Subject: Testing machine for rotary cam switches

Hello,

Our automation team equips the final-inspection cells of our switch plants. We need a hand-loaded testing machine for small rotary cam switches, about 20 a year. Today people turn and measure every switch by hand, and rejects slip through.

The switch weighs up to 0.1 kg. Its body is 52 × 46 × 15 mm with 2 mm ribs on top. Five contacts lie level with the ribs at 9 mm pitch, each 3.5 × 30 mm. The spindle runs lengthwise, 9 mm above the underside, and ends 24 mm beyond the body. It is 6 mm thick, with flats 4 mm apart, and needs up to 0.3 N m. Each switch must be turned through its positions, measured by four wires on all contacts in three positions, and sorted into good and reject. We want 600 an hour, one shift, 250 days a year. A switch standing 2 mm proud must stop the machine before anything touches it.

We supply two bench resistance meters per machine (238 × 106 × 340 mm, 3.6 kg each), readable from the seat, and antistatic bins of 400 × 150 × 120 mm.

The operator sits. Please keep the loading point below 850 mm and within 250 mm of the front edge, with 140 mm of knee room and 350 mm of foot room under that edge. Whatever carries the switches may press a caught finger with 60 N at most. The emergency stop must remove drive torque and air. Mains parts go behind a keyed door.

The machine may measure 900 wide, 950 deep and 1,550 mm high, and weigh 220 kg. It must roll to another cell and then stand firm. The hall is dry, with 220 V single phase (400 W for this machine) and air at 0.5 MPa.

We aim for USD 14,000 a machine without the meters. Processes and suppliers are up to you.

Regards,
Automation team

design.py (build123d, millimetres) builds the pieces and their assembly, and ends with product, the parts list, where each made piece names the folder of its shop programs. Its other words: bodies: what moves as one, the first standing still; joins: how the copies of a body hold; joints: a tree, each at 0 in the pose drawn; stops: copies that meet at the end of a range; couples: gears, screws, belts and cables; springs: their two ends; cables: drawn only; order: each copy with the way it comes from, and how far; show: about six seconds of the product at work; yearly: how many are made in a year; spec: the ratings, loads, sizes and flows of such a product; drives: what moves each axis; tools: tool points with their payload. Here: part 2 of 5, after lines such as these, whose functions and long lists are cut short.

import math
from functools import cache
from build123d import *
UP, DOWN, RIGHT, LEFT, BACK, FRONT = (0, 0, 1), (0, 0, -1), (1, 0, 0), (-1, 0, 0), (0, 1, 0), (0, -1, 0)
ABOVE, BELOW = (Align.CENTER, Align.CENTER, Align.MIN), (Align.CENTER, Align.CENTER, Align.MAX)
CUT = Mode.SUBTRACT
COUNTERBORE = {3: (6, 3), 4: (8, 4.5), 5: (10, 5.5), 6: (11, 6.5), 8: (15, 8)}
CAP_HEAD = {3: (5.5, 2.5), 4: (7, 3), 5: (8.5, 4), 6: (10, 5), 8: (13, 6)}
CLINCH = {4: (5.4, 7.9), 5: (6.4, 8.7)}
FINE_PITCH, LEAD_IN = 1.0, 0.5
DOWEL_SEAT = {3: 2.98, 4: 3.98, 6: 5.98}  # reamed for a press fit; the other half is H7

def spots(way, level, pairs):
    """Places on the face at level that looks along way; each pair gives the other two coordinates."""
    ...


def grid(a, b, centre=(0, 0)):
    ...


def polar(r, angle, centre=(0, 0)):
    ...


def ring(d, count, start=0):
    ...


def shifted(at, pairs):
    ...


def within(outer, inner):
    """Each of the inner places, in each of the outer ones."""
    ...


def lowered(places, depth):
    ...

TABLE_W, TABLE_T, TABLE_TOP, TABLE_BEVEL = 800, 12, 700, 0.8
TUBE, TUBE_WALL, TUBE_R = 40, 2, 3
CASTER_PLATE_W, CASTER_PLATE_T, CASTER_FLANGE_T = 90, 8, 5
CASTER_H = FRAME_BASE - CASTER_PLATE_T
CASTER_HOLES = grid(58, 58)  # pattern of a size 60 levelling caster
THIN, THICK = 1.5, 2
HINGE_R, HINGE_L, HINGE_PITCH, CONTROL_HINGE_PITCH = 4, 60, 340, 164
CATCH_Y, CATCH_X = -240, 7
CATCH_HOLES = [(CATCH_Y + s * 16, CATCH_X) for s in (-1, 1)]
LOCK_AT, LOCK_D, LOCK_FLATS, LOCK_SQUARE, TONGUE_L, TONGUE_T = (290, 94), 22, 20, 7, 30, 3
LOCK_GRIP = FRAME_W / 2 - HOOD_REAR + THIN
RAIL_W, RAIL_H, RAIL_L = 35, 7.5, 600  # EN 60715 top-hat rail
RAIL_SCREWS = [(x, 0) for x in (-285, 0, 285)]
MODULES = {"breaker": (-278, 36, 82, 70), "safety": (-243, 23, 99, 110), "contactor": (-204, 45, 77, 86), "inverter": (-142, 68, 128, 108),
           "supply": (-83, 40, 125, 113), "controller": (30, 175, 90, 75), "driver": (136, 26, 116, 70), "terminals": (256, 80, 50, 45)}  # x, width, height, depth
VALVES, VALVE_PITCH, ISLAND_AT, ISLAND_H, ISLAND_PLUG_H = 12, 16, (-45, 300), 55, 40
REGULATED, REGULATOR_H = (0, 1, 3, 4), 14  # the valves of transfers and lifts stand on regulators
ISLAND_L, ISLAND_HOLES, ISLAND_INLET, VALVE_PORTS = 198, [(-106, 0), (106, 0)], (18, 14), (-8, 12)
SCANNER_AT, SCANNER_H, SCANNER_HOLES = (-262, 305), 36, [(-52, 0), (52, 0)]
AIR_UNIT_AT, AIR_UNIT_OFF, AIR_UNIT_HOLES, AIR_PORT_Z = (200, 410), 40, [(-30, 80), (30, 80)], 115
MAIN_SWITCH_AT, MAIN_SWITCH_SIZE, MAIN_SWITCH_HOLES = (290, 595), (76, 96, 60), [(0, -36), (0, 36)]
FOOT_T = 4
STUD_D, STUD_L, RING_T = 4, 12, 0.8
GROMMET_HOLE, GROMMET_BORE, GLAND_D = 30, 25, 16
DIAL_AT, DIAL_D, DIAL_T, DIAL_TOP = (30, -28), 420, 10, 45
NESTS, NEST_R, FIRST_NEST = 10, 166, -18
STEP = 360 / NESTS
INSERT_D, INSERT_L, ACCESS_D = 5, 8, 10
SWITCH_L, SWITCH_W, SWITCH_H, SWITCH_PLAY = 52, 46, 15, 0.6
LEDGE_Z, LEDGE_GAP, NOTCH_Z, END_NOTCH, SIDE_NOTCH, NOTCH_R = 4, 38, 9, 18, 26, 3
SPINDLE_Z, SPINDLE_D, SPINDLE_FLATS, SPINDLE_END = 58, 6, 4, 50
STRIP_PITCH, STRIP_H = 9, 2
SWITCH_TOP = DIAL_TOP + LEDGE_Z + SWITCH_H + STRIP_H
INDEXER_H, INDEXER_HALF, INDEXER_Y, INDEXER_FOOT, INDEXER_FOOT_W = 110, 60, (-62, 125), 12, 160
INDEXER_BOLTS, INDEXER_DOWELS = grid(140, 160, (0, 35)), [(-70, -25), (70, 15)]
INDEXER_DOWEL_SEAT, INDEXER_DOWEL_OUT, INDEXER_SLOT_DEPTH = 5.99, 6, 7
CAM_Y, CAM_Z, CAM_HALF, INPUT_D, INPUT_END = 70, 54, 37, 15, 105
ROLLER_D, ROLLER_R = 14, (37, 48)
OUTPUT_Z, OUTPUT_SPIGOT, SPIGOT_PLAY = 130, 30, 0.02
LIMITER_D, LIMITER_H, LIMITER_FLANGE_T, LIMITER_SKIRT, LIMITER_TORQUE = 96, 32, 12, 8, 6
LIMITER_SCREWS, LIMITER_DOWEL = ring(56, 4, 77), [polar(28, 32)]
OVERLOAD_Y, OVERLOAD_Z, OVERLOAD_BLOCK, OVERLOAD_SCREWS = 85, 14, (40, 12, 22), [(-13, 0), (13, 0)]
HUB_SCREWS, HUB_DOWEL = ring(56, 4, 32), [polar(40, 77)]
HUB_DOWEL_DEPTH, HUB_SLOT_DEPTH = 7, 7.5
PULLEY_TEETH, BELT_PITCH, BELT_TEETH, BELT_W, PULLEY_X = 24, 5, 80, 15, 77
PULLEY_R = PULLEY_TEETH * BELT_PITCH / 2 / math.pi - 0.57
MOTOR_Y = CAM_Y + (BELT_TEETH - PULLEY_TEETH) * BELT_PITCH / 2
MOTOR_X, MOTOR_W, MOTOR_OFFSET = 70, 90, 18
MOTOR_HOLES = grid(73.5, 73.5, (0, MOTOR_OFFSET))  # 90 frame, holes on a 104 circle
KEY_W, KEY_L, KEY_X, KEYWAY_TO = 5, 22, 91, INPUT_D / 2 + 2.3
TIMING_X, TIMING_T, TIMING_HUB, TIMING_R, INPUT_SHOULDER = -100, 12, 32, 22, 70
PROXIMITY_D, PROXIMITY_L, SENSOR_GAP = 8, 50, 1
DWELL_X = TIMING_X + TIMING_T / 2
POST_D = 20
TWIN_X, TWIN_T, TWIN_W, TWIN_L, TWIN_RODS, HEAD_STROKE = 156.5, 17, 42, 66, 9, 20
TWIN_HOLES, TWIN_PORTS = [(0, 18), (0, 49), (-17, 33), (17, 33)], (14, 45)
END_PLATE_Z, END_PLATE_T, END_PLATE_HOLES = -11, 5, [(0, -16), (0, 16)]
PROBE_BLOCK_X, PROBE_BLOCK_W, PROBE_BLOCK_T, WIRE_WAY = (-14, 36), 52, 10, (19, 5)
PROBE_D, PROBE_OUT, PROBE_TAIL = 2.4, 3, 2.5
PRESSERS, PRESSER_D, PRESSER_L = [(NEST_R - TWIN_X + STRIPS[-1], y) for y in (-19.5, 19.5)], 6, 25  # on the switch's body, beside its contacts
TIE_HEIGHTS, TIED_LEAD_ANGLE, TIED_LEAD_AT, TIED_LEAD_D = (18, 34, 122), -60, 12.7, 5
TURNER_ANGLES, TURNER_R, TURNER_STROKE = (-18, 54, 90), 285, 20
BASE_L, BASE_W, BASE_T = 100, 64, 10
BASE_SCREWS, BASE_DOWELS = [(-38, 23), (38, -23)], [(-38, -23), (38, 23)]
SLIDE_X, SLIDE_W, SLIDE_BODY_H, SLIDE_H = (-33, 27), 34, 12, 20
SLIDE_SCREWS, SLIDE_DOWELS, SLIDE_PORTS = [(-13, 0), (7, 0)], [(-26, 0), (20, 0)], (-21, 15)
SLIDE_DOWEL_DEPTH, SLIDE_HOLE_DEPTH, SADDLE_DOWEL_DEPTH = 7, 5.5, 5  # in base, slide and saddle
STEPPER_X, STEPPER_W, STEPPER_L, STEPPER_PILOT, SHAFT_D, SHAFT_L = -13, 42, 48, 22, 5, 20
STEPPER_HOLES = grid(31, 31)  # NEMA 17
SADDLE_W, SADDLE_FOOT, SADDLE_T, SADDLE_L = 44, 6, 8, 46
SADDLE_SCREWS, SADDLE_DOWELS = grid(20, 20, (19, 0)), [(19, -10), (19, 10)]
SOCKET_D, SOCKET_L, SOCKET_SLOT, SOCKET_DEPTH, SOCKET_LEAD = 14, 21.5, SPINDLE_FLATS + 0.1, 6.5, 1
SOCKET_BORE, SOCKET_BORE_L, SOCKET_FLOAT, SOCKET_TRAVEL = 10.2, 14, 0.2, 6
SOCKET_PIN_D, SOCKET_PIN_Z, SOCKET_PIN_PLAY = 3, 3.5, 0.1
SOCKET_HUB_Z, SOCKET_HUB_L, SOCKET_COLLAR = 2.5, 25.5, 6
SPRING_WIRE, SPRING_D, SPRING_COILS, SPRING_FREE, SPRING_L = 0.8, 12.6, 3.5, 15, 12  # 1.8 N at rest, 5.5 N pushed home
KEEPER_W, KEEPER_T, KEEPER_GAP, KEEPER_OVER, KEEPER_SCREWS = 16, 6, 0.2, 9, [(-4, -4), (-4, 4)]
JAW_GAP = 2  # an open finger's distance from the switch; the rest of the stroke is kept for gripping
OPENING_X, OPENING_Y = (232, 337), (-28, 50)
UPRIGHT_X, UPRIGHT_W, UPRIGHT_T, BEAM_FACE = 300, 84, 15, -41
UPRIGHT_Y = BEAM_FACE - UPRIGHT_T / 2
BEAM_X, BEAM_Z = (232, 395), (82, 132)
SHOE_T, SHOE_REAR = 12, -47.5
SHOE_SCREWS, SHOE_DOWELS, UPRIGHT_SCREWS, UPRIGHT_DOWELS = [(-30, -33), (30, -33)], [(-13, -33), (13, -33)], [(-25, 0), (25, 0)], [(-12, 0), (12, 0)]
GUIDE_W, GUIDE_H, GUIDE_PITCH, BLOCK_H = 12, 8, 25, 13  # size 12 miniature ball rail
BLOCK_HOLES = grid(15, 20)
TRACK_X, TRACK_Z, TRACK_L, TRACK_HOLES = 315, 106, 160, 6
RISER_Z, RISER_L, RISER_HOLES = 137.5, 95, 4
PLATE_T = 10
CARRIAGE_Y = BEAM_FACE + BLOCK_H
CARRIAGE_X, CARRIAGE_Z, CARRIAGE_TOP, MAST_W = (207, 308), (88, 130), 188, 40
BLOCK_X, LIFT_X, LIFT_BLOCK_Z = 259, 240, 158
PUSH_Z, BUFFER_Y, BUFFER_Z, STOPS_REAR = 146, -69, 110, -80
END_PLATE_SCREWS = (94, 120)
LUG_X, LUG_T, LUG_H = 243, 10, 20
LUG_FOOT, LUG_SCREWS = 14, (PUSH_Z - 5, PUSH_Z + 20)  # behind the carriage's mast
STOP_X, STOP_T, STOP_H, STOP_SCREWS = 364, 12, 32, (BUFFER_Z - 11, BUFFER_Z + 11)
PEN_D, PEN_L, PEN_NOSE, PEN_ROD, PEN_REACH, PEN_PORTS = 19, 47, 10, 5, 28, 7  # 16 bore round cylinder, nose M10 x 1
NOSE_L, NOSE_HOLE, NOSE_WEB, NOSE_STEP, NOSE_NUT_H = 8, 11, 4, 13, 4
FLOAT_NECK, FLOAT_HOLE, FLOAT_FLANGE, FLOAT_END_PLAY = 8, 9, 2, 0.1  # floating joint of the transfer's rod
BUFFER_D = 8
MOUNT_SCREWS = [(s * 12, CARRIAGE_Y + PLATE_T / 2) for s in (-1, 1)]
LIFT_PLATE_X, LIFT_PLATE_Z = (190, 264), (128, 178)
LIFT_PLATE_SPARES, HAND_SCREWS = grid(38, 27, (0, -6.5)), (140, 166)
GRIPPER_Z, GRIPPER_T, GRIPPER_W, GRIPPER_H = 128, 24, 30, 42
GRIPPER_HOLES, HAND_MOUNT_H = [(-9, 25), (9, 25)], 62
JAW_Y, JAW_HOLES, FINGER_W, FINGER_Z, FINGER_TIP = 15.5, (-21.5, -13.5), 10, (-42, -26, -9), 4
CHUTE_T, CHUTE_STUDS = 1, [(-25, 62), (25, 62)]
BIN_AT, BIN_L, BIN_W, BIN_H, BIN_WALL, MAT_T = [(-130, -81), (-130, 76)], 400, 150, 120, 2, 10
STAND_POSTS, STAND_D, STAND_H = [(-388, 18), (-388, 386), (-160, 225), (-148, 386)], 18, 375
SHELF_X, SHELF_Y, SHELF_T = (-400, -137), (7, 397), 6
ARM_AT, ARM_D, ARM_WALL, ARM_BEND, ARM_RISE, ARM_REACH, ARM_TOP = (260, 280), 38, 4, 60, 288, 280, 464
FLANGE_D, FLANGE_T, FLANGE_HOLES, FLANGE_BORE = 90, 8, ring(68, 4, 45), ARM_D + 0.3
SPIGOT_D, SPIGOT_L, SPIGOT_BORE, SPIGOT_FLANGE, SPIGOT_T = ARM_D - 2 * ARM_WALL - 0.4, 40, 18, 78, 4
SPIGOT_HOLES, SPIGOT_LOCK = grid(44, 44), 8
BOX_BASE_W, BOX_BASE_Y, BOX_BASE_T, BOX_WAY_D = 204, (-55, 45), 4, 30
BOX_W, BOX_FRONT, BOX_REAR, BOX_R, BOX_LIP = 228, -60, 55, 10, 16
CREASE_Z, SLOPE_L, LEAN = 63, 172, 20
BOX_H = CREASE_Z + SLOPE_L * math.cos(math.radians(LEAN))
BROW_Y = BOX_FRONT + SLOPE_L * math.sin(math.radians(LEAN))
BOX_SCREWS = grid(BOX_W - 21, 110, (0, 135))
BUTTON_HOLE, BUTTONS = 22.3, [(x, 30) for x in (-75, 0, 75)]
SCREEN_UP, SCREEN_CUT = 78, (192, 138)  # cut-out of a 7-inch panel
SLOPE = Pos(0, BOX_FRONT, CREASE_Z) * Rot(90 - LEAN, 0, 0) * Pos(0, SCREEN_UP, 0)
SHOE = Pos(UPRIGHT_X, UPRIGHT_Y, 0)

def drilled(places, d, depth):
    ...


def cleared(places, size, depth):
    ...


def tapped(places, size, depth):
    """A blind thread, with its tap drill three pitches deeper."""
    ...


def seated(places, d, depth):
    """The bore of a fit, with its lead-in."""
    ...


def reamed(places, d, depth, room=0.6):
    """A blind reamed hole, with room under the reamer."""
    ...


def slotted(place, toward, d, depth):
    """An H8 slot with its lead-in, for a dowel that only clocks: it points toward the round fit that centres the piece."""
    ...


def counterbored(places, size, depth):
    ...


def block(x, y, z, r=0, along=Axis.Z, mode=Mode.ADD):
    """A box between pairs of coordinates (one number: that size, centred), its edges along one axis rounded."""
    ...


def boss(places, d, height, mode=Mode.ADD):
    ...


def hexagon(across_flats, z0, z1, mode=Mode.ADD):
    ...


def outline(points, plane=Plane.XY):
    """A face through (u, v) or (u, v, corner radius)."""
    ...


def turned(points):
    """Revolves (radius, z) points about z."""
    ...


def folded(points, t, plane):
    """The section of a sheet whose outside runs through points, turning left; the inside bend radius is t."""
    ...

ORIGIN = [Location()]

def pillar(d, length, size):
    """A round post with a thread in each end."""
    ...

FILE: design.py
# Spindle turners

SADDLE_Z = SPINDLE_Z - BASE_T - SLIDE_H
SADDLE_TOP = SADDLE_Z + SADDLE_W / 2


def make_turner_base():
    with BuildPart() as base:
        block(BASE_L, BASE_W, (0, BASE_T), r=2)
        counterbored(spots(UP, BASE_T, BASE_SCREWS), 6, BASE_T)
        seated(spots(DOWN, 0, BASE_DOWELS[:1]), 6, BASE_T)  # H7
        slotted(*spots(DOWN, 0, BASE_DOWELS[1:]), BASE_DOWELS[0], 6, BASE_T)
        counterbored(spots(DOWN, 0, SLIDE_SCREWS), 4, BASE_T)
        seated(spots(UP, BASE_T, SLIDE_DOWELS[:1]), DOWEL_SEAT[4], BASE_T)
        slotted(*spots(UP, BASE_T, SLIDE_DOWELS[1:]), SLIDE_DOWELS[0], 4, SLIDE_DOWEL_DEPTH)  # shuts in the slide's outer dowel
    return base.part


def make_turner_saddle():
    top, end = SADDLE_TOP, SADDLE_L - SADDLE_T
    with BuildPart() as saddle:
        extrude(outline([(-SADDLE_T, 0), (end, 0), (end, SADDLE_FOOT), (0, SADDLE_FOOT), (0, top), (-SADDLE_T, top)], Plane.XZ), SADDLE_W / 2, both=True)
        drilled(spots(LEFT, -SADDLE_T, [(0, SADDLE_Z)]), STEPPER_PILOT, SADDLE_T)  # H7
        cleared(spots(LEFT, -SADDLE_T, [(y, z + SADDLE_Z) for y, z in STEPPER_HOLES]), 3, SADDLE_T)
        counterbored(spots(UP, SADDLE_FOOT, SADDLE_SCREWS), 3, SADDLE_FOOT)
        seated(spots(DOWN, 0, SADDLE_DOWELS[:1]), DOWEL_SEAT[4], SADDLE_FOOT)
        slotted(*spots(DOWN, 0, SADDLE_DOWELS[1:]), SADDLE_DOWELS[0], 4, SADDLE_DOWEL_DEPTH)  # shuts in the dowel that stands in the slide's table
        tapped(spots(UP, top, KEEPER_SCREWS), 3, 7)
    return saddle.part


def make_switch_keeper():
    """The first turner has no head over it: this finger comes with the socket over the switch's outer rib, and keeps the switch from rolling."""
    tip = NEST_R + SWITCH_L / 2 - KEEPER_OVER + TURNER_STROKE - TURNER_R - STEPPER_X
    sole = SWITCH_TOP + KEEPER_GAP - BASE_T - SLIDE_H - SADDLE_TOP
    side = [(0, 0), (0, KEEPER_T), (tip + 15, KEEPER_T, 6), (tip, sole + 5), (tip, sole + 1), (tip + 3, sole), (tip + 9, sole), (tip + 20, 0, 6)]
    with BuildPart() as keeper:
        extrude(outline(side, Plane.XZ), KEEPER_W / 2, both=True)
        cleared(spots(UP, KEEPER_T, KEEPER_SCREWS), 3, KEEPER_T)
    return keeper.part


SOCKET_Z = SOCKET_COLLAR + SPRING_L


def make_socket_hub():
    """Sits on the flat of the motor's shaft; the socket slides on its stem, and floats by the play there."""
    r, stem, bore = SOCKET_D / 2, (SOCKET_BORE - SOCKET_FLOAT) / 2, SHAFT_D / 2
    with BuildPart() as hub:
        turned([(bore + LEAD_IN, 0), (r - 0.5, 0), (r, 0.5), (r, SOCKET_COLLAR), (stem, SOCKET_COLLAR), (stem, SOCKET_HUB_L - 0.5), (stem - 0.5, SOCKET_HUB_L), (bore, SOCKET_HUB_L), (bore, LEAD_IN)])  # H7
        drilled(spots(RIGHT, r, [(0, SOCKET_COLLAR / 2)]), 3, r)  # M3
        drilled(spots(RIGHT, r, [(0, SOCKET_Z + SOCKET_PIN_Z)]), DOWEL_SEAT[3], SOCKET_D)
    return hub.part


def make_socket_spring():
    with BuildPart() as spring:
        boss(ORIGIN, SPRING_D, SPRING_L)
        boss(ORIGIN, SPRING_D - 2 * SPRING_WIRE, SPRING_L, CUT)
    return spring.part


def make_turner_socket():
    """Gives way against its spring, turns until its slot finds the two flats of the switch spindle, and snaps on. The hub's pin drives it."""
    with BuildPart() as socket:
        Cylinder(SOCKET_D / 2, SOCKET_L, align=ABOVE)
        chamfer(socket.edges().filter_by(GeomType.CIRCLE), 0.5)
        drilled(spots(DOWN, 0, [(0, 0)]), SOCKET_BORE, SOCKET_BORE_L)
        with BuildSketch(Plane.YZ):
            with Locations((0, SOCKET_PIN_Z + SOCKET_TRAVEL / 2)):
                SlotOverall(SOCKET_TRAVEL + SOCKET_PIN_D, SOCKET_PIN_D + SOCKET_PIN_PLAY, rotation=90)
        extrude(amount=SOCKET_D, both=True, mode=CUT)
        block(SOCKET_SLOT, SOCKET_D, (SOCKET_L - SOCKET_DEPTH, SOCKET_L), mode=CUT)
        mouth = SOCKET_SLOT / 2 + SOCKET_LEAD
        extrude(outline([(-mouth, SOCKET_L), (0, SOCKET_L - mouth), (mouth, SOCKET_L)], Plane.XZ), SOCKET_D, both=True, mode=CUT)
    return socket.part


# Unloaders; each piece has its origin at its place in AT

AT = {"shoe": SHOE, "upright": Pos(UPRIGHT_X, BEAM_FACE, SHOE_T), "chute": Pos(UPRIGHT_X, BEAM_FACE, 0),
      "end plate": Pos(BEAM_X[0], UPRIGHT_Y, PUSH_Z), "stop": Pos(STOP_X, BUFFER_Y, BUFFER_Z), "lug": Pos(LUG_X, UPRIGHT_Y, PUSH_Z),
      "carriage": Pos(LIFT_X, CARRIAGE_Y, TRACK_Z), "mount": Pos(LIFT_X, 0, CARRIAGE_TOP), "lift plate": Pos(LIFT_X, 0, LIFT_BLOCK_Z),
      "hand mount": Pos(LIFT_PLATE_X[0], 0, GRIPPER_Z), "gripper": Pos(NEST_R, 0, GRIPPER_Z)}


def guide_holes(count):
    return [(k - (count - 1) / 2) * GUIDE_PITCH for k in range(count)]


def own(piece, places):
    """Places on the unloader, as the piece sees them."""
    return within([AT[piece].inverse()], places)


CARRIAGE_FACE = CARRIAGE_Y + PLATE_T
TRACK_SCREWS = spots(BACK, BEAM_FACE, [(TRACK_X + x, TRACK_Z) for x in guide_holes(TRACK_HOLES)])
RISER_SCREWS = spots(BACK, CARRIAGE_FACE, [(LIFT_X, RISER_Z + z) for z in guide_holes(RISER_HOLES)])
CARRIAGE_SCREWS = spots(BACK, CARRIAGE_FACE, [(BLOCK_X + x, TRACK_Z + z) for x, z in BLOCK_HOLES])
LIFT_PLATE_SCREWS = spots(BACK, PLATE_T / 2, [(LIFT_X + x, LIFT_BLOCK_Z + z) for z, x in BLOCK_HOLES])
LUG_HOLES = spots(BACK, CARRIAGE_FACE, [(LUG_X + LUG_T / 2, z) for z in LUG_SCREWS])
END_HOLES = spots(LEFT, BEAM_X[0] - PLATE_T, [(UPRIGHT_Y, z) for z in END_PLATE_SCREWS])
STOP_HOLES = spots(FRONT, STOPS_REAR, [(STOP_X + STOP_T / 2, z) for z in STOP_SCREWS])
STOP_L = BEAM_FACE - UPRIGHT_T - STOPS_REAR
HAND_MOUNT_T = LIFT_PLATE_X[0] - NEST_R - GRIPPER_T / 2
HAND_HOLES = spots(LEFT, NEST_R + GRIPPER_T / 2, [(0, z) for z in HAND_SCREWS])
STUD_HOLES = spots(BACK, BEAM_FACE + CHUTE_T, [(UPRIGHT_X + x, z) for x, z in CHUTE_STUDS])


def make_unloader_shoe():
    with BuildPart() as shoe:
        block(UPRIGHT_W, (SHOE_REAR, UPRIGHT_T / 2), (0, SHOE_T))
        cleared(spots(UP, SHOE_T, SHOE_SCREWS), 6, SHOE_T)
        seated(spots(DOWN, 0, SHOE_DOWELS[:1]) + spots(UP, SHOE_T, UPRIGHT_DOWELS[:1]), 6, SHOE_T)  # H7
        slotted(*spots(DOWN, 0, SHOE_DOWELS[1:]), SHOE_DOWELS[0], 6, SHOE_T)
        slotted(*spots(UP, SHOE_T, UPRIGHT_DOWELS[1:]), UPRIGHT_DOWELS[0], 6, SHOE_T)
        counterbored(spots(DOWN, 0, UPRIGHT_SCREWS), 6, SHOE_T)
    return shoe.part


def make_unloader_upright():
    w, (x0, x1), (z0, z1) = UPRIGHT_W / 2, (x - UPRIGHT_X for x in BEAM_X), (z - SHOE_T for z in BEAM_Z)
    with BuildPart() as upright:
        extrude(outline([(-w, 0), (w, 0), (w, z0, 5.5), (x1, z0), (x1, z1), (x0, z1), (x0, z0), (-w, z0, 5.5)], Plane.XZ), UPRIGHT_T, dir=FRONT)
        tapped(spots(DOWN, 0, [(x, y - UPRIGHT_T / 2) for x, y in UPRIGHT_SCREWS]), 6, 13)
        reamed(spots(DOWN, 0, shifted((0, -UPRIGHT_T / 2), UPRIGHT_DOWELS)), DOWEL_SEAT[6], 11)
        tapped(own("upright", TRACK_SCREWS), 3, 8)
        tapped(own("upright", lowered(END_HOLES, PLATE_T)), 5, 11)
        tapped(own("upright", lowered(STOP_HOLES, STOP_L)), 4, 8)
        cleared(own("upright", lowered(STUD_HOLES, CHUTE_T)), 4, UPRIGHT_T)
    return upright.part


def make_chute():
    reach = OPENING_Y[0] - BEAM_FACE
    with BuildPart() as chute:
        extrude(folded([(0, BEAM_Z[0]), (0, reach + 1), (reach, 1)], CHUTE_T, Plane.YZ), UPRIGHT_W / 2, both=True)
        drilled(own("chute", STUD_HOLES), 4, CHUTE_T)
    return chute.part


def make_cylinder_plate():
    with BuildPart() as plate:
        block((-PLATE_T, 0), (STOPS_REAR - UPRIGHT_Y, 10), (BEAM_Z[0] + 2 - PUSH_Z, NOSE_STEP), r=2, along=Axis.X)
        block((-PLATE_T, -NOSE_WEB), 4 * UPRIGHT_W, (-NOSE_STEP, NOSE_STEP), mode=CUT)
        drilled(spots(RIGHT, 0, [(0, 0)]), NOSE_HOLE, PLATE_T)
        drilled(spots(RIGHT, 0, [(BUFFER_Y - UPRIGHT_Y, BUFFER_Z - PUSH_Z)]), BUFFER_D, PLATE_T)  # M8 x 1
        counterbored(own("end plate", END_HOLES), 5, PLATE_T)
    return plate.part


def make_stop_block():
    with BuildPart() as stop:
        block((0, STOP_T), (STOPS_REAR - BUFFER_Y, STOPS_REAR + STOP_L - BUFFER_Y), STOP_H)
        drilled(spots(LEFT, 0, [(0, 0)]), BUFFER_D, STOP_T)  # M8 x 1
        cleared(own("stop", STOP_HOLES), 4, STOP_L)
    return stop.part


def make_drive_lug():
    """Reaches over the beam from the carriage to the piston rod, and down between the two shock absorbers; its tall foot keeps it from twisting."""
    h, front, rear, leg, toe = LUG_H / 2, CARRIAGE_Y - UPRIGHT_Y, BUFFER_Y - 8 - UPRIGHT_Y, BUFFER_Y + 6 - UPRIGHT_Y, BUFFER_Z - 8 - PUSH_Z
    heel, top = front - LUG_FOOT, LUG_SCREWS[1] + LUG_T / 2 - PUSH_Z
    with BuildPart() as lug:
        extrude(outline([(rear, toe), (leg, toe), (leg, -h, 5.5), (front, -h), (front, top), (heel, top), (heel, h, 5.5), (rear, h)], Plane.YZ), LUG_T, dir=RIGHT)
        drilled(spots(LEFT, 0, [(0, 0)]), FLOAT_HOLE, LUG_T)
        tapped(own("lug", lowered(LUG_HOLES, PLATE_T)), 4, 10)
    return lug.part


def make_carriage():
    w, (x0, x1), (z0, z1, top) = MAST_W / 2, (x - LIFT_X for x in CARRIAGE_X), (z - TRACK_Z for z in (*CARRIAGE_Z, CARRIAGE_TOP))
    with BuildPart() as carriage:
        extrude(outline([(x0, z0), (x1, z0), (x1, z1), (w, z1, 5.5), (w, top), (-w, top), (-w, z1, 5.5), (x0, z1)], Plane.XZ), PLATE_T, dir=BACK)
        counterbored(own("carriage", CARRIAGE_SCREWS), 3, PLATE_T)
        counterbored(own("carriage", LUG_HOLES), 4, PLATE_T)
        drilled(own("carriage", RISER_SCREWS), 3, PLATE_T)  # M3
        tapped(spots(UP, top, [(x, y - CARRIAGE_Y) for x, y in MOUNT_SCREWS]), 4, 12)
    return carriage.part


def make_lift_mount():
    with BuildPart() as mount:
        block(MAST_W, (CARRIAGE_Y, 12), (0, PLATE_T), r=2)
        block(MAST_W, 2 * NOSE_STEP, (0, PLATE_T - NOSE_WEB), mode=CUT)
        drilled(spots(UP, PLATE_T, [(0, 0)]), NOSE_HOLE, PLATE_T)
        cleared(spots(UP, PLATE_T, MOUNT_SCREWS), 4, PLATE_T)
    return mount.part


def make_lift_plate():
    x, z = tuple(v - LIFT_X for v in LIFT_PLATE_X), tuple(v - LIFT_BLOCK_Z for v in LIFT_PLATE_Z)
    with BuildPart() as plate:
        block(x, PLATE_T, z)
        counterbored(own("lift plate", LIFT_PLATE_SCREWS), 3, PLATE_T)
        drilled(spots(BACK, PLATE_T / 2, LIFT_PLATE_SPARES), 3, PLATE_T)  # M3, spare
        tapped(spots(UP, z[1], [(0, 0)]), PEN_ROD, 11)
        tapped(own("lift plate", lowered(HAND_HOLES, HAND_MOUNT_T)), 4, 10)
    return plate.part


def make_gripper_mount():
    top = LIFT_PLATE_Z[1] - 2 - GRIPPER_Z
    with BuildPart() as mount:
        block((-HAND_MOUNT_T, 0), GRIPPER_W, (top - HAND_MOUNT_H, top), r=2, along=Axis.X)
        counterbored(own("hand mount", HAND_HOLES), 4, HAND_MOUNT_T)
        drilled(spots(RIGHT, 0, GRIPPER_HOLES), 3, HAND_MOUNT_T)  # M3
    return mount.part


FINGER_IN = SWITCH_W / 2 + JAW_GAP - JAW_Y
FINGER_T = FINGER_IN + FINGER_TIP


def make_finger():
    tip, knee, top = FINGER_Z
    with BuildPart() as finger:
        extrude(outline([(0, top), (0, knee), (FINGER_IN, knee, 3.5), (FINGER_IN, tip + 1), (FINGER_IN + 1, tip), (FINGER_T, tip), (FINGER_T, top)], Plane.YZ), FINGER_W / 2, both=True)
        counterbored(spots(BACK, FINGER_T, [(0, z) for z in JAW_HOLES]), 3, FINGER_T)
    return finger.part


# Meter stand, arm and operator box

SHELF_AT = (sum(SHELF_X) / 2, sum(SHELF_Y) / 2)


def make_stand_post():
    with BuildPart() as post:
        pillar(STAND_D, STAND_H, 6)
    return post.part


def make_meter_shelf():
    with BuildPart() as shelf:
        block(SHELF_X[1] - SHELF_X[0], SHELF_Y[1] - SHELF_Y[0], (0, SHELF_T), r=3)
        cleared(spots(UP, SHELF_T, [(x - SHELF_AT[0], y - SHELF_AT[1]) for x, y in STAND_POSTS]), 6, SHELF_T)
    return shelf.part


def make_arm():
    with BuildPart() as arm:
        with BuildLine() as path:
            FilletPolyline((0, 0, 0), (0, 0, ARM_RISE), (0, -ARM_REACH, ARM_RISE), (0, -ARM_REACH, ARM_TOP), radius=ARM_BEND)
        with BuildSketch():
            Circle(ARM_D / 2)
            Circle(ARM_D / 2 - ARM_WALL, mode=CUT)
        sweep(path=path.line)
        cleared(spots(FRONT, -ARM_REACH - ARM_D / 2, [(0, ARM_TOP - SPIGOT_LOCK)]), 5, ARM_D / 2)
    return arm.part


def make_arm_flange():
    with BuildPart() as flange:
        with BuildSketch():
            Circle(FLANGE_D / 2)
            Circle(FLANGE_BORE / 2, mode=CUT)
        extrude(amount=FLANGE_T)
        drilled(spots(UP, FLANGE_T, FLANGE_HOLES), 7, FLANGE_T)
    return flange.part


def make_box_spigot():
    """Sits in the arm; a screw through the arm's wall draws it tight and keeps the box from turning."""
    r, bore, rim = SPIGOT_D / 2, SPIGOT_BORE / 2, SPIGOT_FLANGE / 2
    with BuildPart() as spigot:
        turned([(bore, SPIGOT_T), (bore, -SPIGOT_L), (r - 1, -SPIGOT_L), (r, 1 - SPIGOT_L), (r, 0), (rim, 0), (rim, SPIGOT_T)])
        cleared(spots(UP, SPIGOT_T, SPIGOT_HOLES), 5, SPIGOT_T)
        drilled(spots(FRONT, -r, [(0, -SPIGOT_LOCK)]), 5, r)  # M5
    return spigot.part


def make_box_base():
    """Stiffens the box's floor, and leads a push on screen or buttons from the walls into the arm."""
    with BuildPart() as base:
        block(BOX_BASE_W, BOX_BASE_Y, (0, BOX_BASE_T), r=4)
        drilled(spots(UP, BOX_BASE_T, [(0, 0)]), BOX_WAY_D, BOX_BASE_T)
        drilled(spots(UP, BOX_BASE_T, SPIGOT_HOLES), CLINCH[5][0], BOX_BASE_T)
    return base.part


def make_box_right():
    # One side with half of the bottom, and a lip for the back
    w, shift = BOX_W / 2, THIN * math.tan(math.radians(LEAN / 2))
    brow = BROW_Y + THIN * math.tan(math.radians((90 - LEAN) / 2))
    side = [(BOX_FRONT + THIN, 0), (BOX_REAR - 2 * THIN, 0), (BOX_REAR - 2 * THIN, BOX_H - THIN), (brow, BOX_H - THIN, 2), (BOX_FRONT + THIN, CREASE_Z - shift, 2)]
    with BuildPart() as shell:
        extrude(outline([(0, 0), (w, 0, BOX_R), (w, BOX_H), (w - THIN, BOX_H), (w - THIN, THIN, BOX_R - THIN), (0, THIN)], Plane.XZ), BOX_W, both=True)
        extrude(outline(side, Plane.YZ), BOX_W, both=True, mode=Mode.INTERSECT)
        extrude(folded([(w, BOX_REAR - 3 * THIN), (w, BOX_REAR), (w - BOX_LIP, BOX_REAR)], THIN, Plane.XY.offset(CREASE_Z)), BOX_H - CREASE_Z - 2 * THIN, dir=UP)
        drilled(spots(DOWN, 0, [(0, 0)]), BOX_WAY_D, THIN)
        cleared(spots(DOWN, 0, SPIGOT_HOLES), 5, THIN)
        drilled(spots(BACK, BOX_REAR, BOX_SCREWS), CLINCH[4][0], THIN)
    return shell.part


def make_box_left():
    with BuildPart() as shell:
        add(make_box_right())
        mirror(about=Plane.YZ, mode=Mode.REPLACE)
    return shell.part


def make_box_front():
    with BuildPart() as front:
        extrude(folded([(BOX_REAR, BOX_H), (BROW_Y, BOX_H), (BOX_FRONT, CREASE_Z), (BOX_FRONT, 0)], THIN, Plane.YZ), BOX_W / 2, both=True)
        fillet(front.edges().filter_by(Axis.Y).group_by(Axis.Z)[0], BOX_R)
        drilled(spots(FRONT, BOX_FRONT, BUTTONS), BUTTON_HOLE, THIN)
        with BuildSketch(Plane(SLOPE)):
            RectangleRounded(*SCREEN_CUT, 1)
        extrude(amount=-THIN, mode=CUT)
    return front.part


def make_box_back():
    w = BOX_W / 2
    with BuildPart() as back:
        extrude(outline([(-w, 0, BOX_R), (w, 0, BOX_R), (w, BOX_H, 2), (-w, BOX_H, 2)], Plane.XZ), THIN, dir=BACK)
        cleared(spots(BACK, THIN, BOX_SCREWS), 4, THIN)
    return back.part


# Standard parts


@cache
def make_cap_screw(d, length):
    head, key = CAP_HEAD[d]
    with BuildPart() as screw:
        turned([(0, -length), (d / 2 - 0.4, -length), (d / 2, 0.4 - length), (d / 2, 0), (head / 2, 0), (head / 2, 0.9 * d), (0.45 * head, d), (0, d)])
        hexagon(key, 0.45 * d, d, CUT)
    return screw.part

@cache
def make_button_screw(d, length):
    with BuildPart() as screw:
        turned([(0, -length), (d / 2 - 0.4, -length), (d / 2, 0.4 - length), (d / 2, 0), (0.95 * d, 0), (0.95 * d, 0.1 * d), (0.8 * d, 0.3 * d), (0.4 * d, 0.55 * d), (0, 0.55 * d)])
        hexagon(0.6 * d, 0.2 * d, d, CUT)
    return screw.part


def make_tapping_screw():
    with BuildPart() as screw:
        turned([(0, -9.5), (0.35, -9.5), (1.75, -6.7), (1.75, 0), (3.3, 0), (3.3, 1.7), (2.25, 2.9), (0, 2.9)])
        for x, y in ((3.6, 0.8), (0.8, 3.6)):
            block(x, y, (1.3, 3), mode=CUT)
    return screw.part


@cache
def make_set_screw(d, length):
    with BuildPart() as screw:
        turned([(0, -length), (d / 2 - 0.4, -length), (d / 2, 0.4 - length), (d / 2, 0), (0, 0)])
        hexagon(d / 2, -0.4 * length, 0, CUT)
    return screw.part


@cache
def make_nut(d, across_flats, height):
    with BuildPart() as nut:
        hexagon(across_flats, 0, height)
        boss(ORIGIN, d, height, CUT)
    return nut.part


@cache
def make_sleeve(bore, d, height):
    """Washers, standoffs, rivet nuts and ring nuts."""
    with BuildPart() as sleeve:
        boss(ORIGIN, d, height)
        boss(ORIGIN, bore, height, CUT)
    return sleeve.part


@cache
def make_pin(d, length):
    """Dowels and clinch studs."""
    with BuildPart() as pin:
        boss(ORIGIN, d, length)
        chamfer(pin.edges().filter_by(GeomType.CIRCLE), 0.4)
    return pin.part


@cache
def make_clinch_nut(d):
    shank, body = CLINCH[d]
    with BuildPart() as nut:
        turned([(d / 2, -0.9), (shank / 2, -0.9), (shank / 2, 0), (body / 2, 0), (body / 2, 2), (d / 2, 2)])
    return nut.part


def make_insert():
    with BuildPart() as insert:
        turned([(2, -INSERT_L), (INSERT_D / 2, -INSERT_L), (INSERT_D / 2, 0), (2, 0)])
    return insert.part


def make_key(length):
    with BuildPart() as key:
        with BuildSketch():
            SlotOverall(length, KEY_W)
        extrude(amount=KEY_W)
    return key.part


def make_bush(hole, bore):
    r = hole / 2
    with BuildPart() as bush:
        turned([(bore / 2, -TABLE_T), (r, -TABLE_T), (r, 0), (r + 2, 0), (r + 2, 1), (r + 1, 2), (bore / 2, 2)])
    return bush.part


def make_grommet(hole, bore):
    r = hole / 2
    with BuildPart() as grommet:
        turned([(bore / 2, -1.5), (r + 1, -1.5), (r + 1, 0), (r, 0), (r, THIN), (r + 1, THIN), (r + 1, THIN + 1.5), (bore / 2, THIN + 1.5)])
    return grommet.part


def make_earth_lug():
    with BuildPart() as lug:
        boss(ORIGIN, 9, RING_T)
        block((0, 10), 5, (0, RING_T))
        boss(spots(RIGHT, 8, [(0, 3)]), 6, 9)
        boss(ORIGIN, 4.3, RING_T, CUT)
    return lug.part


def make_mains_plug():
    # Three flat pins to GB 1002
    with BuildPart() as plug:
        block((18, 46), 34, (0, 32), r=8, along=Axis.X)
        boss(spots(RIGHT, 0, [(0, 16)]), 13, 18)
        for angle, reach in ((0, 21), (120, 18), (240, 18)):
            with Locations(Pos(46, 0, 15) * Rot(angle, 0, 0) * Pos(0, 0, 8)):
                Box(reach, 1.5, 6.4, align=(Align.MIN, Align.CENTER, Align.CENTER))
    return plug.part


def make_cable_tie():
    """Drawn round a post and the lead beside it."""
    with BuildPart() as tie:
        for grown, mode in ((1.2, Mode.ADD), (0, CUT)):
            large, small = POST_D / 2 + grown, TIED_LEAD_D / 2 + 0.2 + grown
            angle = math.degrees(math.acos((large - small) / TIED_LEAD_AT))
            with BuildSketch():
                Circle(large)
                with Locations((TIED_LEAD_AT, 0)):
                    Circle(small)
                Polygon(polar(large, angle), polar(large, -angle), polar(small, -angle, (TIED_LEAD_AT, 0)), polar(small, angle, (TIED_LEAD_AT, 0)), align=None)
            extrude(amount=4, mode=mode)
    return tie.part


def make_post_band():
    with BuildPart() as band:
        boss(ORIGIN, POST_D + 2.4, 4)
        block((-POST_D / 2 - 5, 0), 6, (0, 4), r=1)
        boss(ORIGIN, POST_D, 4, CUT)
    return band.part


def make_gland():
    with BuildPart() as gland:
        turned([(4.5, -8), (GLAND_D / 2, -8), (GLAND_D / 2, 0), (7.6, 0), (7.6, 5.5), (10.6, 5.5), (10.6, 19), (7.6, 25), (4.5, 25)])
        hexagon(19, 0, 3.5)
        boss(ORIGIN, 9, 4, CUT)
    return gland.part


# Bought cabinet fittings


def make_caster():
    with BuildPart() as caster:
        block(73, 73, (CASTER_H - CASTER_FLANGE_T, CASTER_H), r=6)
        turned([(0, 0), (23, 0), (23, 8), (10, 12), (10, 24), (27, 24), (31, 40), (31, 60), (24, 68), (24, CASTER_H - 1), (0, CASTER_H - 1)])
        boss(spots(RIGHT, -12, [(30, 28)]), 50, 24)
        cleared(spots(UP, CASTER_H, CASTER_HOLES), 6, CASTER_FLANGE_T)
    return caster.part


def make_hinge_leaf():
    """The frame's half, with the pin."""
    with BuildPart() as leaf:
        block((-HINGE_R, 2 - HINGE_R), (HINGE_R + 0.5, 22), HINGE_L)
        block((-HINGE_R, 2 - HINGE_R), (0, 22), (-HINGE_L / 2, 0))
        boss([Pos(0, 0, -HINGE_L / 2)], 2 * HINGE_R - 0.2, HINGE_L / 2)
        boss(ORIGIN, 4, 22)
    return leaf.part


def make_hinge_flap():
    with BuildPart() as flap:
        block((-HINGE_R, 2 - HINGE_R), (-22, -HINGE_R - 0.5), HINGE_L)
        block((-HINGE_R, 2 - HINGE_R), (-22, 0), (0, HINGE_L / 2))
        boss(ORIGIN, 2 * HINGE_R - 0.2, HINGE_L / 2)
        boss(ORIGIN, 4.1, 24, CUT)
    return flap.part


def make_door_catch():
    reach = TUBE / 2 - THIN
    with BuildPart() as catch:
        block(44, (0, 2 * CATCH_X), (-3, 0))
        block(20, (0, 2 * CATCH_X), (-20, 0))
        block(20, (-reach, 0), (-20, -8))
        drilled(spots(UP, 0, [(x - CATCH_Y, y) for x, y in CATCH_HOLES]), 3.8, 3)
    return catch.part


def make_door_knob():
    with BuildPart() as knob:
        turned([(0, 0), (8, 0), (6, 12), (13, 18, 2), (13, 28, 4), (0, 28)])
        boss(ORIGIN, 5, 12, CUT)
    return knob.part


def make_lock_body():
    with BuildPart() as body:
        boss(spots(DOWN, 0, [(0, 0)]), LOCK_D, LOCK_GRIP - 0.5)
        block(LOCK_FLATS, LOCK_D, (-LOCK_GRIP, 0), mode=Mode.INTERSECT)
        turned([(0, 0), (14, 0), (14, 2), (12, 4), (0, 4)])
        drilled(spots(UP, 4, [(0, 0)]), 12.1, LOCK_GRIP + 4)
        drilled(spots(UP, 4, [(0, 0)]), 16.1, 10)
    return body.part


def make_lock_core():
    """Takes a double-bit key."""
    with BuildPart() as core:
        turned([(0, -LOCK_GRIP), (6, -LOCK_GRIP), (6, -6), (8, -6), (8, -3), (2.5, -3), (2.5, 3), (0, 3)])
        block(13, 2, (-3, 1))
        block(LOCK_SQUARE, LOCK_SQUARE, (0.2 - LOCK_GRIP - TONGUE_T, -LOCK_GRIP))
        drilled(spots(DOWN, -LOCK_GRIP - TONGUE_T, [(0, 0)]), 5, 12)
    return core.part


def make_lock_tongue():
    with BuildPart() as tongue:
        block(18, (-9, TONGUE_L), (-TONGUE_T, 0), r=7)
        block(LOCK_SQUARE + 0.06, LOCK_SQUARE + 0.06, (-TONGUE_T, 0), mode=CUT)
    return tongue.part


def make_bin():
    with BuildPart() as box:
        block(BIN_L, BIN_W, (0, BIN_H), r=10)
        chamfer(box.faces().sort_by(Axis.Z)[0].edges(), 1)
        block(BIN_L - 2 * BIN_WALL, BIN_W - 2 * BIN_WALL, (BIN_WALL, BIN_H), r=8, mode=CUT)
    return box.part


def make_bin_mat():
    with BuildPart() as mat:
        block(BIN_L - 2 * BIN_WALL - 1, BIN_W - 2 * BIN_WALL - 1, (0, MAT_T), r=8)
    return mat.part


# Bought controls


def make_din_rail():
    w = RAIL_W / 2
    half = [(13.5, 0), (13.5, RAIL_H - 1), (w, RAIL_H - 1), (w, RAIL_H), (12.5, RAIL_H), (12.5, 1)]
    with BuildPart() as rail:
        extrude(outline(half + [(-y, z) for y, z in reversed(half)], Plane.YZ), RAIL_L / 2, both=True)
        drilled(spots(DOWN, 0, RAIL_SCREWS), 5.2, 1)
    return rail.part


def make_module(kind):
    """A unit for the top-hat rail: clips behind z = 0, a row of terminals on each shoulder."""
    _, width, height, depth = MODULES[kind]
    shoulder = depth - 18
    with BuildPart() as module:
        block(width, height, (-4, shoulder))
        block(width, height - 30, (shoulder, depth), r=2, along=Axis.X)
        block(width, RAIL_W + 0.2, (-1.1, 0), mode=CUT)
        block(width, RAIL_W - 1, (-4, 0), mode=CUT)
        count = max(2, int(width / 8))
        drilled(spots(UP, shoulder, [((k - (count - 1) / 2) * 7.5, s * (height / 2 - 7)) for k in range(count) for s in (-1, 1)]), 4, 3)
        block(width - 10, (height - 50) / 2 + 8, (depth - 1, depth), mode=CUT)
    return module.part


VALVE_X = [(k - (VALVES - 1) / 2) * VALVE_PITCH for k in range(VALVES)]
VALVE_TOPS = [ISLAND_H + (REGULATOR_H if k in REGULATED else 0) for k in range(VALVES)]


def make_valve_island():
    with BuildPart() as island:
        block(224, 60, (0, FOOT_T))
        block(ISLAND_L, 60, (0, 24))
        for x, top in zip(VALVE_X, VALVE_TOPS):
            block((x - 7.5, x + 7.5), (-55, 32), (24, top - 8))
            boss(spots(UP, top - 8, [(x, y) for y in VALVE_PORTS]), 9, 8)
            drilled(spots(UP, top, [(x, y) for y in VALVE_PORTS]), 4, 7)
        boss(spots(FRONT, -55, [(VALVE_X[k], 24 + REGULATOR_H / 2) for k in REGULATED]), 10, 14)  # knobs of the regulators
        boss(spots(RIGHT, ISLAND_L / 2, [ISLAND_INLET]), 13, 6)
        block((-ISLAND_L / 2 - 16, -ISLAND_L / 2), (ISLAND_INLET[0] - 8, ISLAND_INLET[0] + 8), (6, ISLAND_PLUG_H), r=3)  # multipole plug
        cleared(spots(UP, FOOT_T, ISLAND_HOLES), 5, FOOT_T)
    return island.part


def make_air_unit():
    """Filter regulator with gauge, pressure switch and soft-start dump valve, on its wall bracket."""
    with BuildPart() as unit:
        block(80, (-AIR_UNIT_OFF, FOOT_T - AIR_UNIT_OFF), (70, 135))
        block(30, (-AIR_UNIT_OFF, -20), (100, 130))
        block((-60, 22), 40, (AIR_PORT_Z - 20, AIR_PORT_Z + 20), r=4)
        boss([Pos(0, 0, 30)], 36, 65)
        boss([Pos(0, 0, 20)], 9, 10)  # drain
        boss([Pos(0, 0, 135)], 28, 42)
        block((-55, -28), 24, (135, 175), r=3)
        boss(spots(BACK, 20, [(0, AIR_PORT_Z)]), 38, 18)
        cleared(spots(BACK, FOOT_T - AIR_UNIT_OFF, AIR_UNIT_HOLES), 5, FOOT_T)
    return unit.part


def make_main_switch():
    """In its own insulating case; the cord comes in through the grip below, and goes on through the back."""
    width, height, depth = MAIN_SWITCH_SIZE
    with BuildPart() as case:
        block(width, height, (0, depth), r=5)
        block(48, 48, (depth, depth + 4), r=3)
        boss(spots(FRONT, -height / 2, [(0, depth / 2)]), 19, 20)
        cleared(spots(UP, depth, MAIN_SWITCH_HOLES), 5, depth)
        drilled(spots(UP, depth, MAIN_SWITCH_HOLES), 10, depth - FOOT_T)
        drilled(spots(DOWN, 0, [(0, 0)]), GLAND_D, 10)
    return case.part


def make_main_switch_knob():
    with BuildPart() as knob:
        boss(ORIGIN, 40, 8)
        block(10, 40, (0, 22), r=4)
        drilled(spots(RIGHT, 5, [(12, 15)]), 7, 10)  # padlock
    return knob.part


def make_scanner():
    with BuildPart() as scanner:
        block(116, 60, (0, FOOT_T), r=3)
        block(90, 60, (0, SCANNER_H), r=3)
        cleared(spots(UP, FOOT_T, SCANNER_HOLES), 5, FOOT_T)
    return scanner.part


# The bought cam indexer

INPUT_BEARING_X, COVER_BORE, UPPER_BEARING_Z, LOWER_BEARING_Z = 45, 60, 84, 8
SMALL_BEARING, LARGE_BEARING = (20, 47, 15), (40, 68, 19)  # 30204, 32008


def make_indexer_housing():
    half, (front, rear) = INDEXER_HALF, INDEXER_Y
    with BuildPart() as housing:
        block(INDEXER_FOOT_W, INDEXER_Y, (0, INDEXER_FOOT), r=8)
        block(2 * half, INDEXER_Y, (0, INDEXER_H), r=4)
        block(2 * half - 20, (front + 10, rear), (LOWER_BEARING_Z, INDEXER_H - 10), r=4, along=Axis.Y, mode=CUT)
        boss(ORIGIN, 60, 27)
        boss([Pos(0, 0, UPPER_BEARING_Z - 3)], 78, 22)
        boss([Pos(0, 0, 2)], SMALL_BEARING[1], LOWER_BEARING_Z + SMALL_BEARING[2] - 2, CUT)
        boss([Pos(0, 0, 2)], 40, 25, CUT)
        boss([Pos(0, 0, UPPER_BEARING_Z)], LARGE_BEARING[1], 30, CUT)
        boss([Pos(0, 0, UPPER_BEARING_Z - 3)], 60, 3, CUT)
        drilled(spots(RIGHT, half, [(CAM_Y, CAM_Z)]), COVER_BORE, 2 * half)
        cleared(spots(UP, INDEXER_FOOT, INDEXER_BOLTS), 8, INDEXER_FOOT)
        drilled(spots(UP, INDEXER_FOOT, INDEXER_DOWELS[:1]), 6, INDEXER_FOOT)
        drilled(spots(UP, INDEXER_FOOT, INDEXER_DOWELS[1:]), INDEXER_DOWEL_SEAT, INDEXER_FOOT)  # ordered as a light press fit, as cast iron needs
        drilled(spots(UP, INDEXER_H, shifted((0, OVERLOAD_Y), OVERLOAD_SCREWS)), 4, 9)
    return housing.part


def make_indexer_cover():
    with BuildPart() as cover:
        block(112, 104, (0, 5), r=5)
        boss(spots(UP, 5, grid(104, 94) + [(0, -47), (0, 47)]), 7, 4)
        boss(spots(UP, 5, [(0, 0)]), 22, 4)  # sight glass
    return cover.part


def make_bearing_cover():
    with BuildPart() as cover:
        r, seat = COVER_BORE / 2, SMALL_BEARING[1] / 2
        turned([(seat, -14), (r, -14), (r, -6), (r - 1.6, -6), (r - 1.6, -3.4), (r, -3.4), (r, 0), (38, 0), (38, 8), (16, 8), (16, 2), (14, 2), (14, 0), (seat, 0)])
        boss(spots(UP, 8, ring(66, 4, 45)), 8, 2)
    return cover.part


@cache
def make_bearing_cone(bore, d, width):
    r, t = bore / 2, (d - bore) / 2
    with BuildPart() as cone:
        turned([(r, 0), (r + 0.25 * t, 0), (r + 0.25 * t, 1.5), (r + 0.66 * t, 1.5), (r + 0.84 * t, width - 3), (r + 0.5 * t, width - 2), (r + 0.5 * t, width), (r, width)])
    return cone.part


@cache
def make_bearing_cup(bore, d, width):
    r, t = bore / 2, (d - bore) / 2
    with BuildPart() as cup:
        turned([(r + 0.66 * t + 0.05, 0), (d / 2, 0), (d / 2, width - 3), (r + 0.84 * t + 0.05, width - 3), (r + 0.66 * t + 0.05, 1.5)])
    return cup.part


@cache
def make_oil_seal(bore, d, width):
    r = bore / 2
    with BuildPart() as seal:
        turned([(d / 2, 0), (d / 2, width), (r + 1, width), (r, 2), (r, 1), (r + 2, 1), (r + 2.5, width - 1.5), (d / 2 - 1.5, width - 1.5), (d / 2 - 1.5, 0)])
    return seal.part


def make_cover_ring():
    with BuildPart() as seal:
        turned([(COVER_BORE / 2 - 1.6, -1, 0.7), (COVER_BORE / 2, -1, 0.7), (COVER_BORE / 2, 1, 0.7), (COVER_BORE / 2 - 1.6, 1, 0.7)])
    return seal.part


def keyway(x, length=KEY_L):
    with BuildSketch(Plane.XY.offset(INPUT_D / 2 - 3)) as seat:
        with Locations((x, 0)):
            SlotOverall(length, KEY_W)
    return seat.sketch


def make_input_shaft():
    with BuildPart() as shaft:
        for d, half in ((INPUT_D, INPUT_END), (SMALL_BEARING[0], INPUT_SHOULDER), (26, INPUT_BEARING_X)):
            boss(spots(RIGHT, -half, [(0, 0)]), d, 2 * half)
        chamfer([edge for k in (0, -1) for edge in shaft.faces().sort_by(Axis.X)[k].edges()], LEAD_IN)
        extrude(keyway(KEY_X), KEY_W, mode=CUT)
        extrude(keyway(DWELL_X, TIMING_T), KEY_W, mode=CUT)  # both keyways point up in mid-dwell
        block(40, 8, (10, 16))  # key of the cam
    return shaft.part


def make_globoidal_cam():
    # The rib runs between the turret's rollers, at its mean lead and without the dwell
    root = ROLLER_R[1] + 1

    def section(turn):
        corners = []
        for r, side in ((ROLLER_R[0] + 0.5, -1), (ROLLER_R[0] + 0.5, 1), (root + 2.5, 1), (root + 2.5, -1)):
            x, y = polar(r, 90 + turn + side * (STEP / 2 - math.degrees(math.asin((ROLLER_D / 2 + 0.5) / r))))
            corners.append(Vector(x, y - CAM_Y, 0).rotate(Axis.X, -turn * NESTS))
        return Wire.make_polygon(corners)

    with BuildPart() as cam:
        with BuildSketch():
            Rectangle(2 * CAM_HALF, CAM_Y / 2 + 5, align=(Align.CENTER, Align.MAX))
            with Locations((0, -CAM_Y)):
                Circle(root, mode=CUT)
        revolve(axis=Axis.X)
        add(Solid.make_loft([section(k * 1.5) for k in range(-22, 23)]))
        boss(spots(RIGHT, -CAM_HALF, [(0, 0)]), 26, 2 * CAM_HALF, CUT)
        block(2 * CAM_HALF, 8, (10, 16.2), mode=CUT)
    return cam.part


def make_lock_nut():
    with BuildPart() as nut:
        boss(ORIGIN, 38, INPUT_BEARING_X - CAM_HALF - 0.5)
        boss(ORIGIN, 26, 8, CUT)
        with PolarLocations(19, 4):
            Box(4, 5, 8, align=ABOVE, mode=CUT)
    return nut.part


FOLLOWERS = within([Rot(0, 0, 90 + STEP / 2 + k * STEP) for k in range(NESTS)], spots(RIGHT, ROLLER_R[0], [(0, CAM_Z)]))


def make_turret():
    lower, upper, top = LOWER_BEARING_Z + SMALL_BEARING[2] + 5, UPPER_BEARING_Z + LARGE_BEARING[2], OUTPUT_Z + 4
    spigot, disc = (OUTPUT_SPIGOT - SPIGOT_PLAY) / 2, ROLLER_R[0] - 1
    with BuildPart() as turret:
        turned([(0, 3), (10, 3), (10, lower), (15, lower), (15, CAM_Z - 10), (disc, CAM_Z - 10), (disc, CAM_Z + 10), (20, CAM_Z + 10), (20, upper), (25, upper),
                (25, INDEXER_H + 2), (40, INDEXER_H + 2), (40, OUTPUT_Z), (spigot, OUTPUT_Z), (spigot, top - 0.5), (spigot - 0.5, top), (0, top)])
        drilled(FOLLOWERS, 8, 16)
        drilled(spots(UP, OUTPUT_Z, LIMITER_SCREWS), 6, 15)
        drilled(spots(UP, OUTPUT_Z, LIMITER_DOWEL), 6, 7)
    return turret.part


def make_cam_follower():
    with BuildPart() as follower:
        length = ROLLER_R[1] - ROLLER_R[0]
        turned([(0, -15), (4, -15), (4, 0), (ROLLER_D / 2, 0), (ROLLER_D / 2, length - 0.5), (ROLLER_D / 2 - 0.5, length), (0, length)])
    return follower.part


LIMITER_HUB_H = LIMITER_H - LIMITER_FLANGE_T


def make_limiter_hub():
    """The driving half of the torque limiter, with the switching ring that its balls lift when it lets go."""
    r, bore = LIMITER_D / 2, OUTPUT_SPIGOT / 2
    with BuildPart() as hub:
        turned([(0, 4.5), (bore, 4.5), (bore, LEAD_IN), (bore + LEAD_IN, 0), (r - 6, 0), (r - 6, -LIMITER_SKIRT), (r, -LIMITER_SKIRT), (r, LIMITER_HUB_H - 2), (r - 2, LIMITER_HUB_H), (0, LIMITER_HUB_H)])
        counterbored(spots(UP, LIMITER_HUB_H, LIMITER_SCREWS), 6, LIMITER_HUB_H)
        drilled(spots(DOWN, 0, LIMITER_DOWEL), DOWEL_SEAT[6], 8)
    return hub.part


def make_limiter_flange():
    r, spigot, top = LIMITER_D / 2, (OUTPUT_SPIGOT - SPIGOT_PLAY) / 2, LIMITER_H + 4
    with BuildPart() as flange:
        turned([(0, LIMITER_HUB_H), (r, LIMITER_HUB_H), (r, LIMITER_H), (spigot, LIMITER_H), (spigot, top - LEAD_IN), (spigot - LEAD_IN, top), (0, top)])
        drilled(spots(UP, LIMITER_H, LIMITER_SCREWS), COUNTERBORE[6][0], LIMITER_FLANGE_T)
        drilled(spots(UP, LIMITER_H, HUB_SCREWS), 6, 11)
        drilled(spots(UP, LIMITER_H, HUB_DOWEL), 6, HUB_DOWEL_DEPTH)
    return flange.part


def make_gearmotor():
    """Gearhead, finned motor, brake and terminal box; the origin lies on the shaft, in the mounting face."""
    centre = [(0, MOTOR_OFFSET)]
    with BuildPart() as motor:
        block((-75, 0), MOTOR_W, (MOTOR_OFFSET - MOTOR_W / 2, MOTOR_OFFSET + MOTOR_W / 2), r=8, along=Axis.X)
        boss(spots(LEFT, -75, centre), 82, 110)
        for k in range(8):
            boss(spots(LEFT, -84 - 12 * k, centre), 88, 6)
        boss(spots(LEFT, -185, centre), 78, 40)
        block((-150, -100), (38, 68), (MOTOR_OFFSET - 25, MOTOR_OFFSET + 25), r=4, along=Axis.Y)
        boss(spots(RIGHT, 0, [(0, 0)]), 34, 4)
        drilled(spots(RIGHT, 4, [(0, 0)]), INPUT_D + 0.04, 34)
        drilled(spots(RIGHT, 0, MOTOR_HOLES), 6, 14)
    return motor.part


def make_gearmotor_shaft():
    with BuildPart() as shaft:
        boss(spots(RIGHT, -30, [(0, 0)]), INPUT_D, INPUT_END - MOTOR_X + 30)
        chamfer(shaft.faces().sort_by(Axis.X)[-1].edges(), LEAD_IN)
        extrude(keyway(KEY_X - MOTOR_X), KEY_W, mode=CUT)
    return shaft.part


PULLEY_HUB, PULLEY_HUB_L = 30, 9


def make_pulley():
    with BuildPart() as pulley:
        with BuildSketch(Plane.XY.offset(PULLEY_HUB_L + 1)):
            Circle(PULLEY_R)
            with PolarLocations(PULLEY_R - 0.6, PULLEY_TEETH):
                Circle(1.55, mode=CUT)
        extrude(amount=BELT_W + 1)
        boss(ORIGIN, PULLEY_HUB, PULLEY_HUB_L)
        boss([Pos(0, 0, PULLEY_HUB_L), Pos(0, 0, PULLEY_HUB_L + BELT_W + 2)], 43, 1)
        boss(ORIGIN, INPUT_D, 30, CUT)
        block((-KEYWAY_TO, 0), KEY_W, (0, 30), mode=CUT)
        drilled(spots(BACK, PULLEY_HUB / 2, [(0, PULLEY_HUB_L / 2)]), 4, PULLEY_HUB / 2)
    return pulley.part


def make_belt():
    # The belt's back, without its teeth
    with BuildPart() as belt:
        with BuildSketch():
            SlotCenterToCenter(MOTOR_Y - CAM_Y, 2 * PULLEY_R + 3.4, rotation=90)
            SlotCenterToCenter(MOTOR_Y - CAM_Y, 2 * PULLEY_R, rotation=90, mode=CUT)
        extrude(amount=BELT_W)
    return belt.part


def make_barrel_sensor(length):
    with BuildPart() as sensor:
        turned([(0, 0), (3.4, 0), (3.4, -3), (PROXIMITY_D / 2, -3), (PROXIMITY_D / 2, -length), (0, -length)])
    return sensor.part


# The workpiece: a rotary cam switch


def make_switch_body():
    with BuildPart() as body:
        block(SWITCH_L, SWITCH_W, (0, SWITCH_H), r=4)
        for x in (-2.5, -1.5, -0.5, 0.5, 1.5, 2.5):
            block((x * STRIP_PITCH - 1.5, x * STRIP_PITCH + 1.5), SWITCH_W - 6, (SWITCH_H, SWITCH_H + STRIP_H))
        drilled(spots(RIGHT, SWITCH_L / 2, [(0, SPINDLE_Z - DIAL_TOP - LEDGE_Z)]), SPINDLE_D + 0.1, SWITCH_L - 4)
    return body.part


def make_switch_contact():
    with BuildPart() as contact:
        block(3.5, 30, (0, STRIP_H), r=1.5)
    return contact.part


def make_switch_spindle():
    with BuildPart() as spindle:
        boss(spots(RIGHT, 4 - SWITCH_L / 2, [(0, 0)]), SPINDLE_D, SPINDLE_END + SWITCH_L / 2 - 4)
        for z in ((SPINDLE_FLATS / 2, SPINDLE_D), (-SPINDLE_D, -SPINDLE_FLATS / 2)):
            block((SPINDLE_END - 14, SPINDLE_END), SPINDLE_D, z, mode=CUT)
    return spindle.part


# Bought cylinders, guides and motors of the stations

PORT_D, PORT_DEPTH, THROTTLE_H = 5, 4, 12


def make_throttle():
    """An M5 exhaust throttle; its push-in socket looks along +x."""
    with BuildPart() as throttle:
        turned([(1, 0.5 - PORT_DEPTH), (PORT_D / 2, 0.5 - PORT_DEPTH), (PORT_D / 2, 0), (4, 0), (4, 3), (4.5, 3), (4.5, THROTTLE_H), (1.5, THROTTLE_H), (1.5, 15), (3, 15), (3, 19), (0, 19), (0, 8), (1, 8)])
        boss(spots(RIGHT, 2, [(0, 7.5)]), 8, 12)
        drilled(spots(RIGHT, 14, [(0, 7.5)]), 4, 7)
        drilled(spots(RIGHT, 14, [(0, 7.5)]), 1.6, 14)
    return throttle.part


def make_twin_cylinder():
    rods, piston = [(0, -TWIN_RODS), (0, TWIN_RODS)], 13
    with BuildPart() as body:
        block(TWIN_T, TWIN_W, (0, TWIN_L), r=1)
        drilled(spots(DOWN, 0, rods), 6.06, piston)
        drilled(spots(DOWN, piston, rods), 10, piston + HEAD_STROKE)
        counterbored(spots(LEFT, -TWIN_T / 2, TWIN_HOLES), 3, TWIN_T)
        drilled(spots(FRONT, -TWIN_W / 2, [(0, z) for z in TWIN_PORTS]), PORT_D, PORT_DEPTH)
        drilled(spots(FRONT, -TWIN_W / 2, [(0, z) for z in TWIN_PORTS]), 1.6, TWIN_W / 2 + TWIN_RODS)
        for z in (10, 38):
            block(5, (TWIN_W / 2, TWIN_W / 2 + 4), (z, z + 20))  # reed switches
    return body.part


def make_twin_rods():
    rods, piston = [(0, -TWIN_RODS), (0, TWIN_RODS)], 13
    with BuildPart() as ram:
        block(TWIN_T - 1, TWIN_W - 1, (END_PLATE_Z, END_PLATE_Z + END_PLATE_T), r=1)
        boss(spots(UP, END_PLATE_Z, rods), 6, piston + HEAD_STROKE - END_PLATE_Z)
        boss(spots(UP, piston + HEAD_STROKE, rods), 9.94, piston)
        drilled(spots(DOWN, END_PLATE_Z, END_PLATE_HOLES), 3, END_PLATE_T)
    return ram.part


def make_twin_bumper():
    with BuildPart() as bumper:
        block(TWIN_T - 1, TWIN_W - 3, (0, 3))
        for y in (-16, 0, 16):
            block(TWIN_T - 1, (y - 3, y + 3), (3, 5.5))
        drilled(spots(DOWN, 0, [(0, -TWIN_RODS), (0, TWIN_RODS)]), 6, 3)
        drilled(spots(DOWN, 0, END_PLATE_HOLES), 3.5, 2)
    return bumper.part


def make_probe():
    # The socket is driven in by its press ring until the height is right. The plunger is drawn pushed in 2.7 of its 4 mm, as at work
    with BuildPart() as probe:
        r, bulge, under = PROBE_D / 2 - 0.02, PROBE_D / 2 + 0.04, -PROBE_BLOCK_T
        floor = -WIRE_WAY[1]
        turned([(0, under - PROBE_OUT), (0.7, under - PROBE_OUT + 0.7), (0.7, under - 0.5), (r, under - 0.5), (r, under + 0.5), (bulge, under + 0.5), (bulge, under + 3.5), (r, under + 4),
                (r, floor), (0.7, floor + 0.5), (0.7, floor + PROBE_TAIL), (0, floor + PROBE_TAIL)])
    return probe.part


def make_presser():
    # Meets the switch before the probes and leaves it after them. Its pin is drawn pushed in 3.5 of its 5 mm, as at work
    nose = -PROBE_BLOCK_T - 1
    tip = -PROBE_BLOCK_T - PROBE_OUT - STRIP_H
    with BuildPart() as presser:
        turned([(0, tip), (1.2, tip), (1.5, tip + 0.3), (1.5, nose), (PRESSER_D / 2, nose), (PRESSER_D / 2, nose + PRESSER_L), (0, nose + PRESSER_L)])
        hexagon(3, nose + PRESSER_L - 3, nose + PRESSER_L, CUT)
    return presser.part
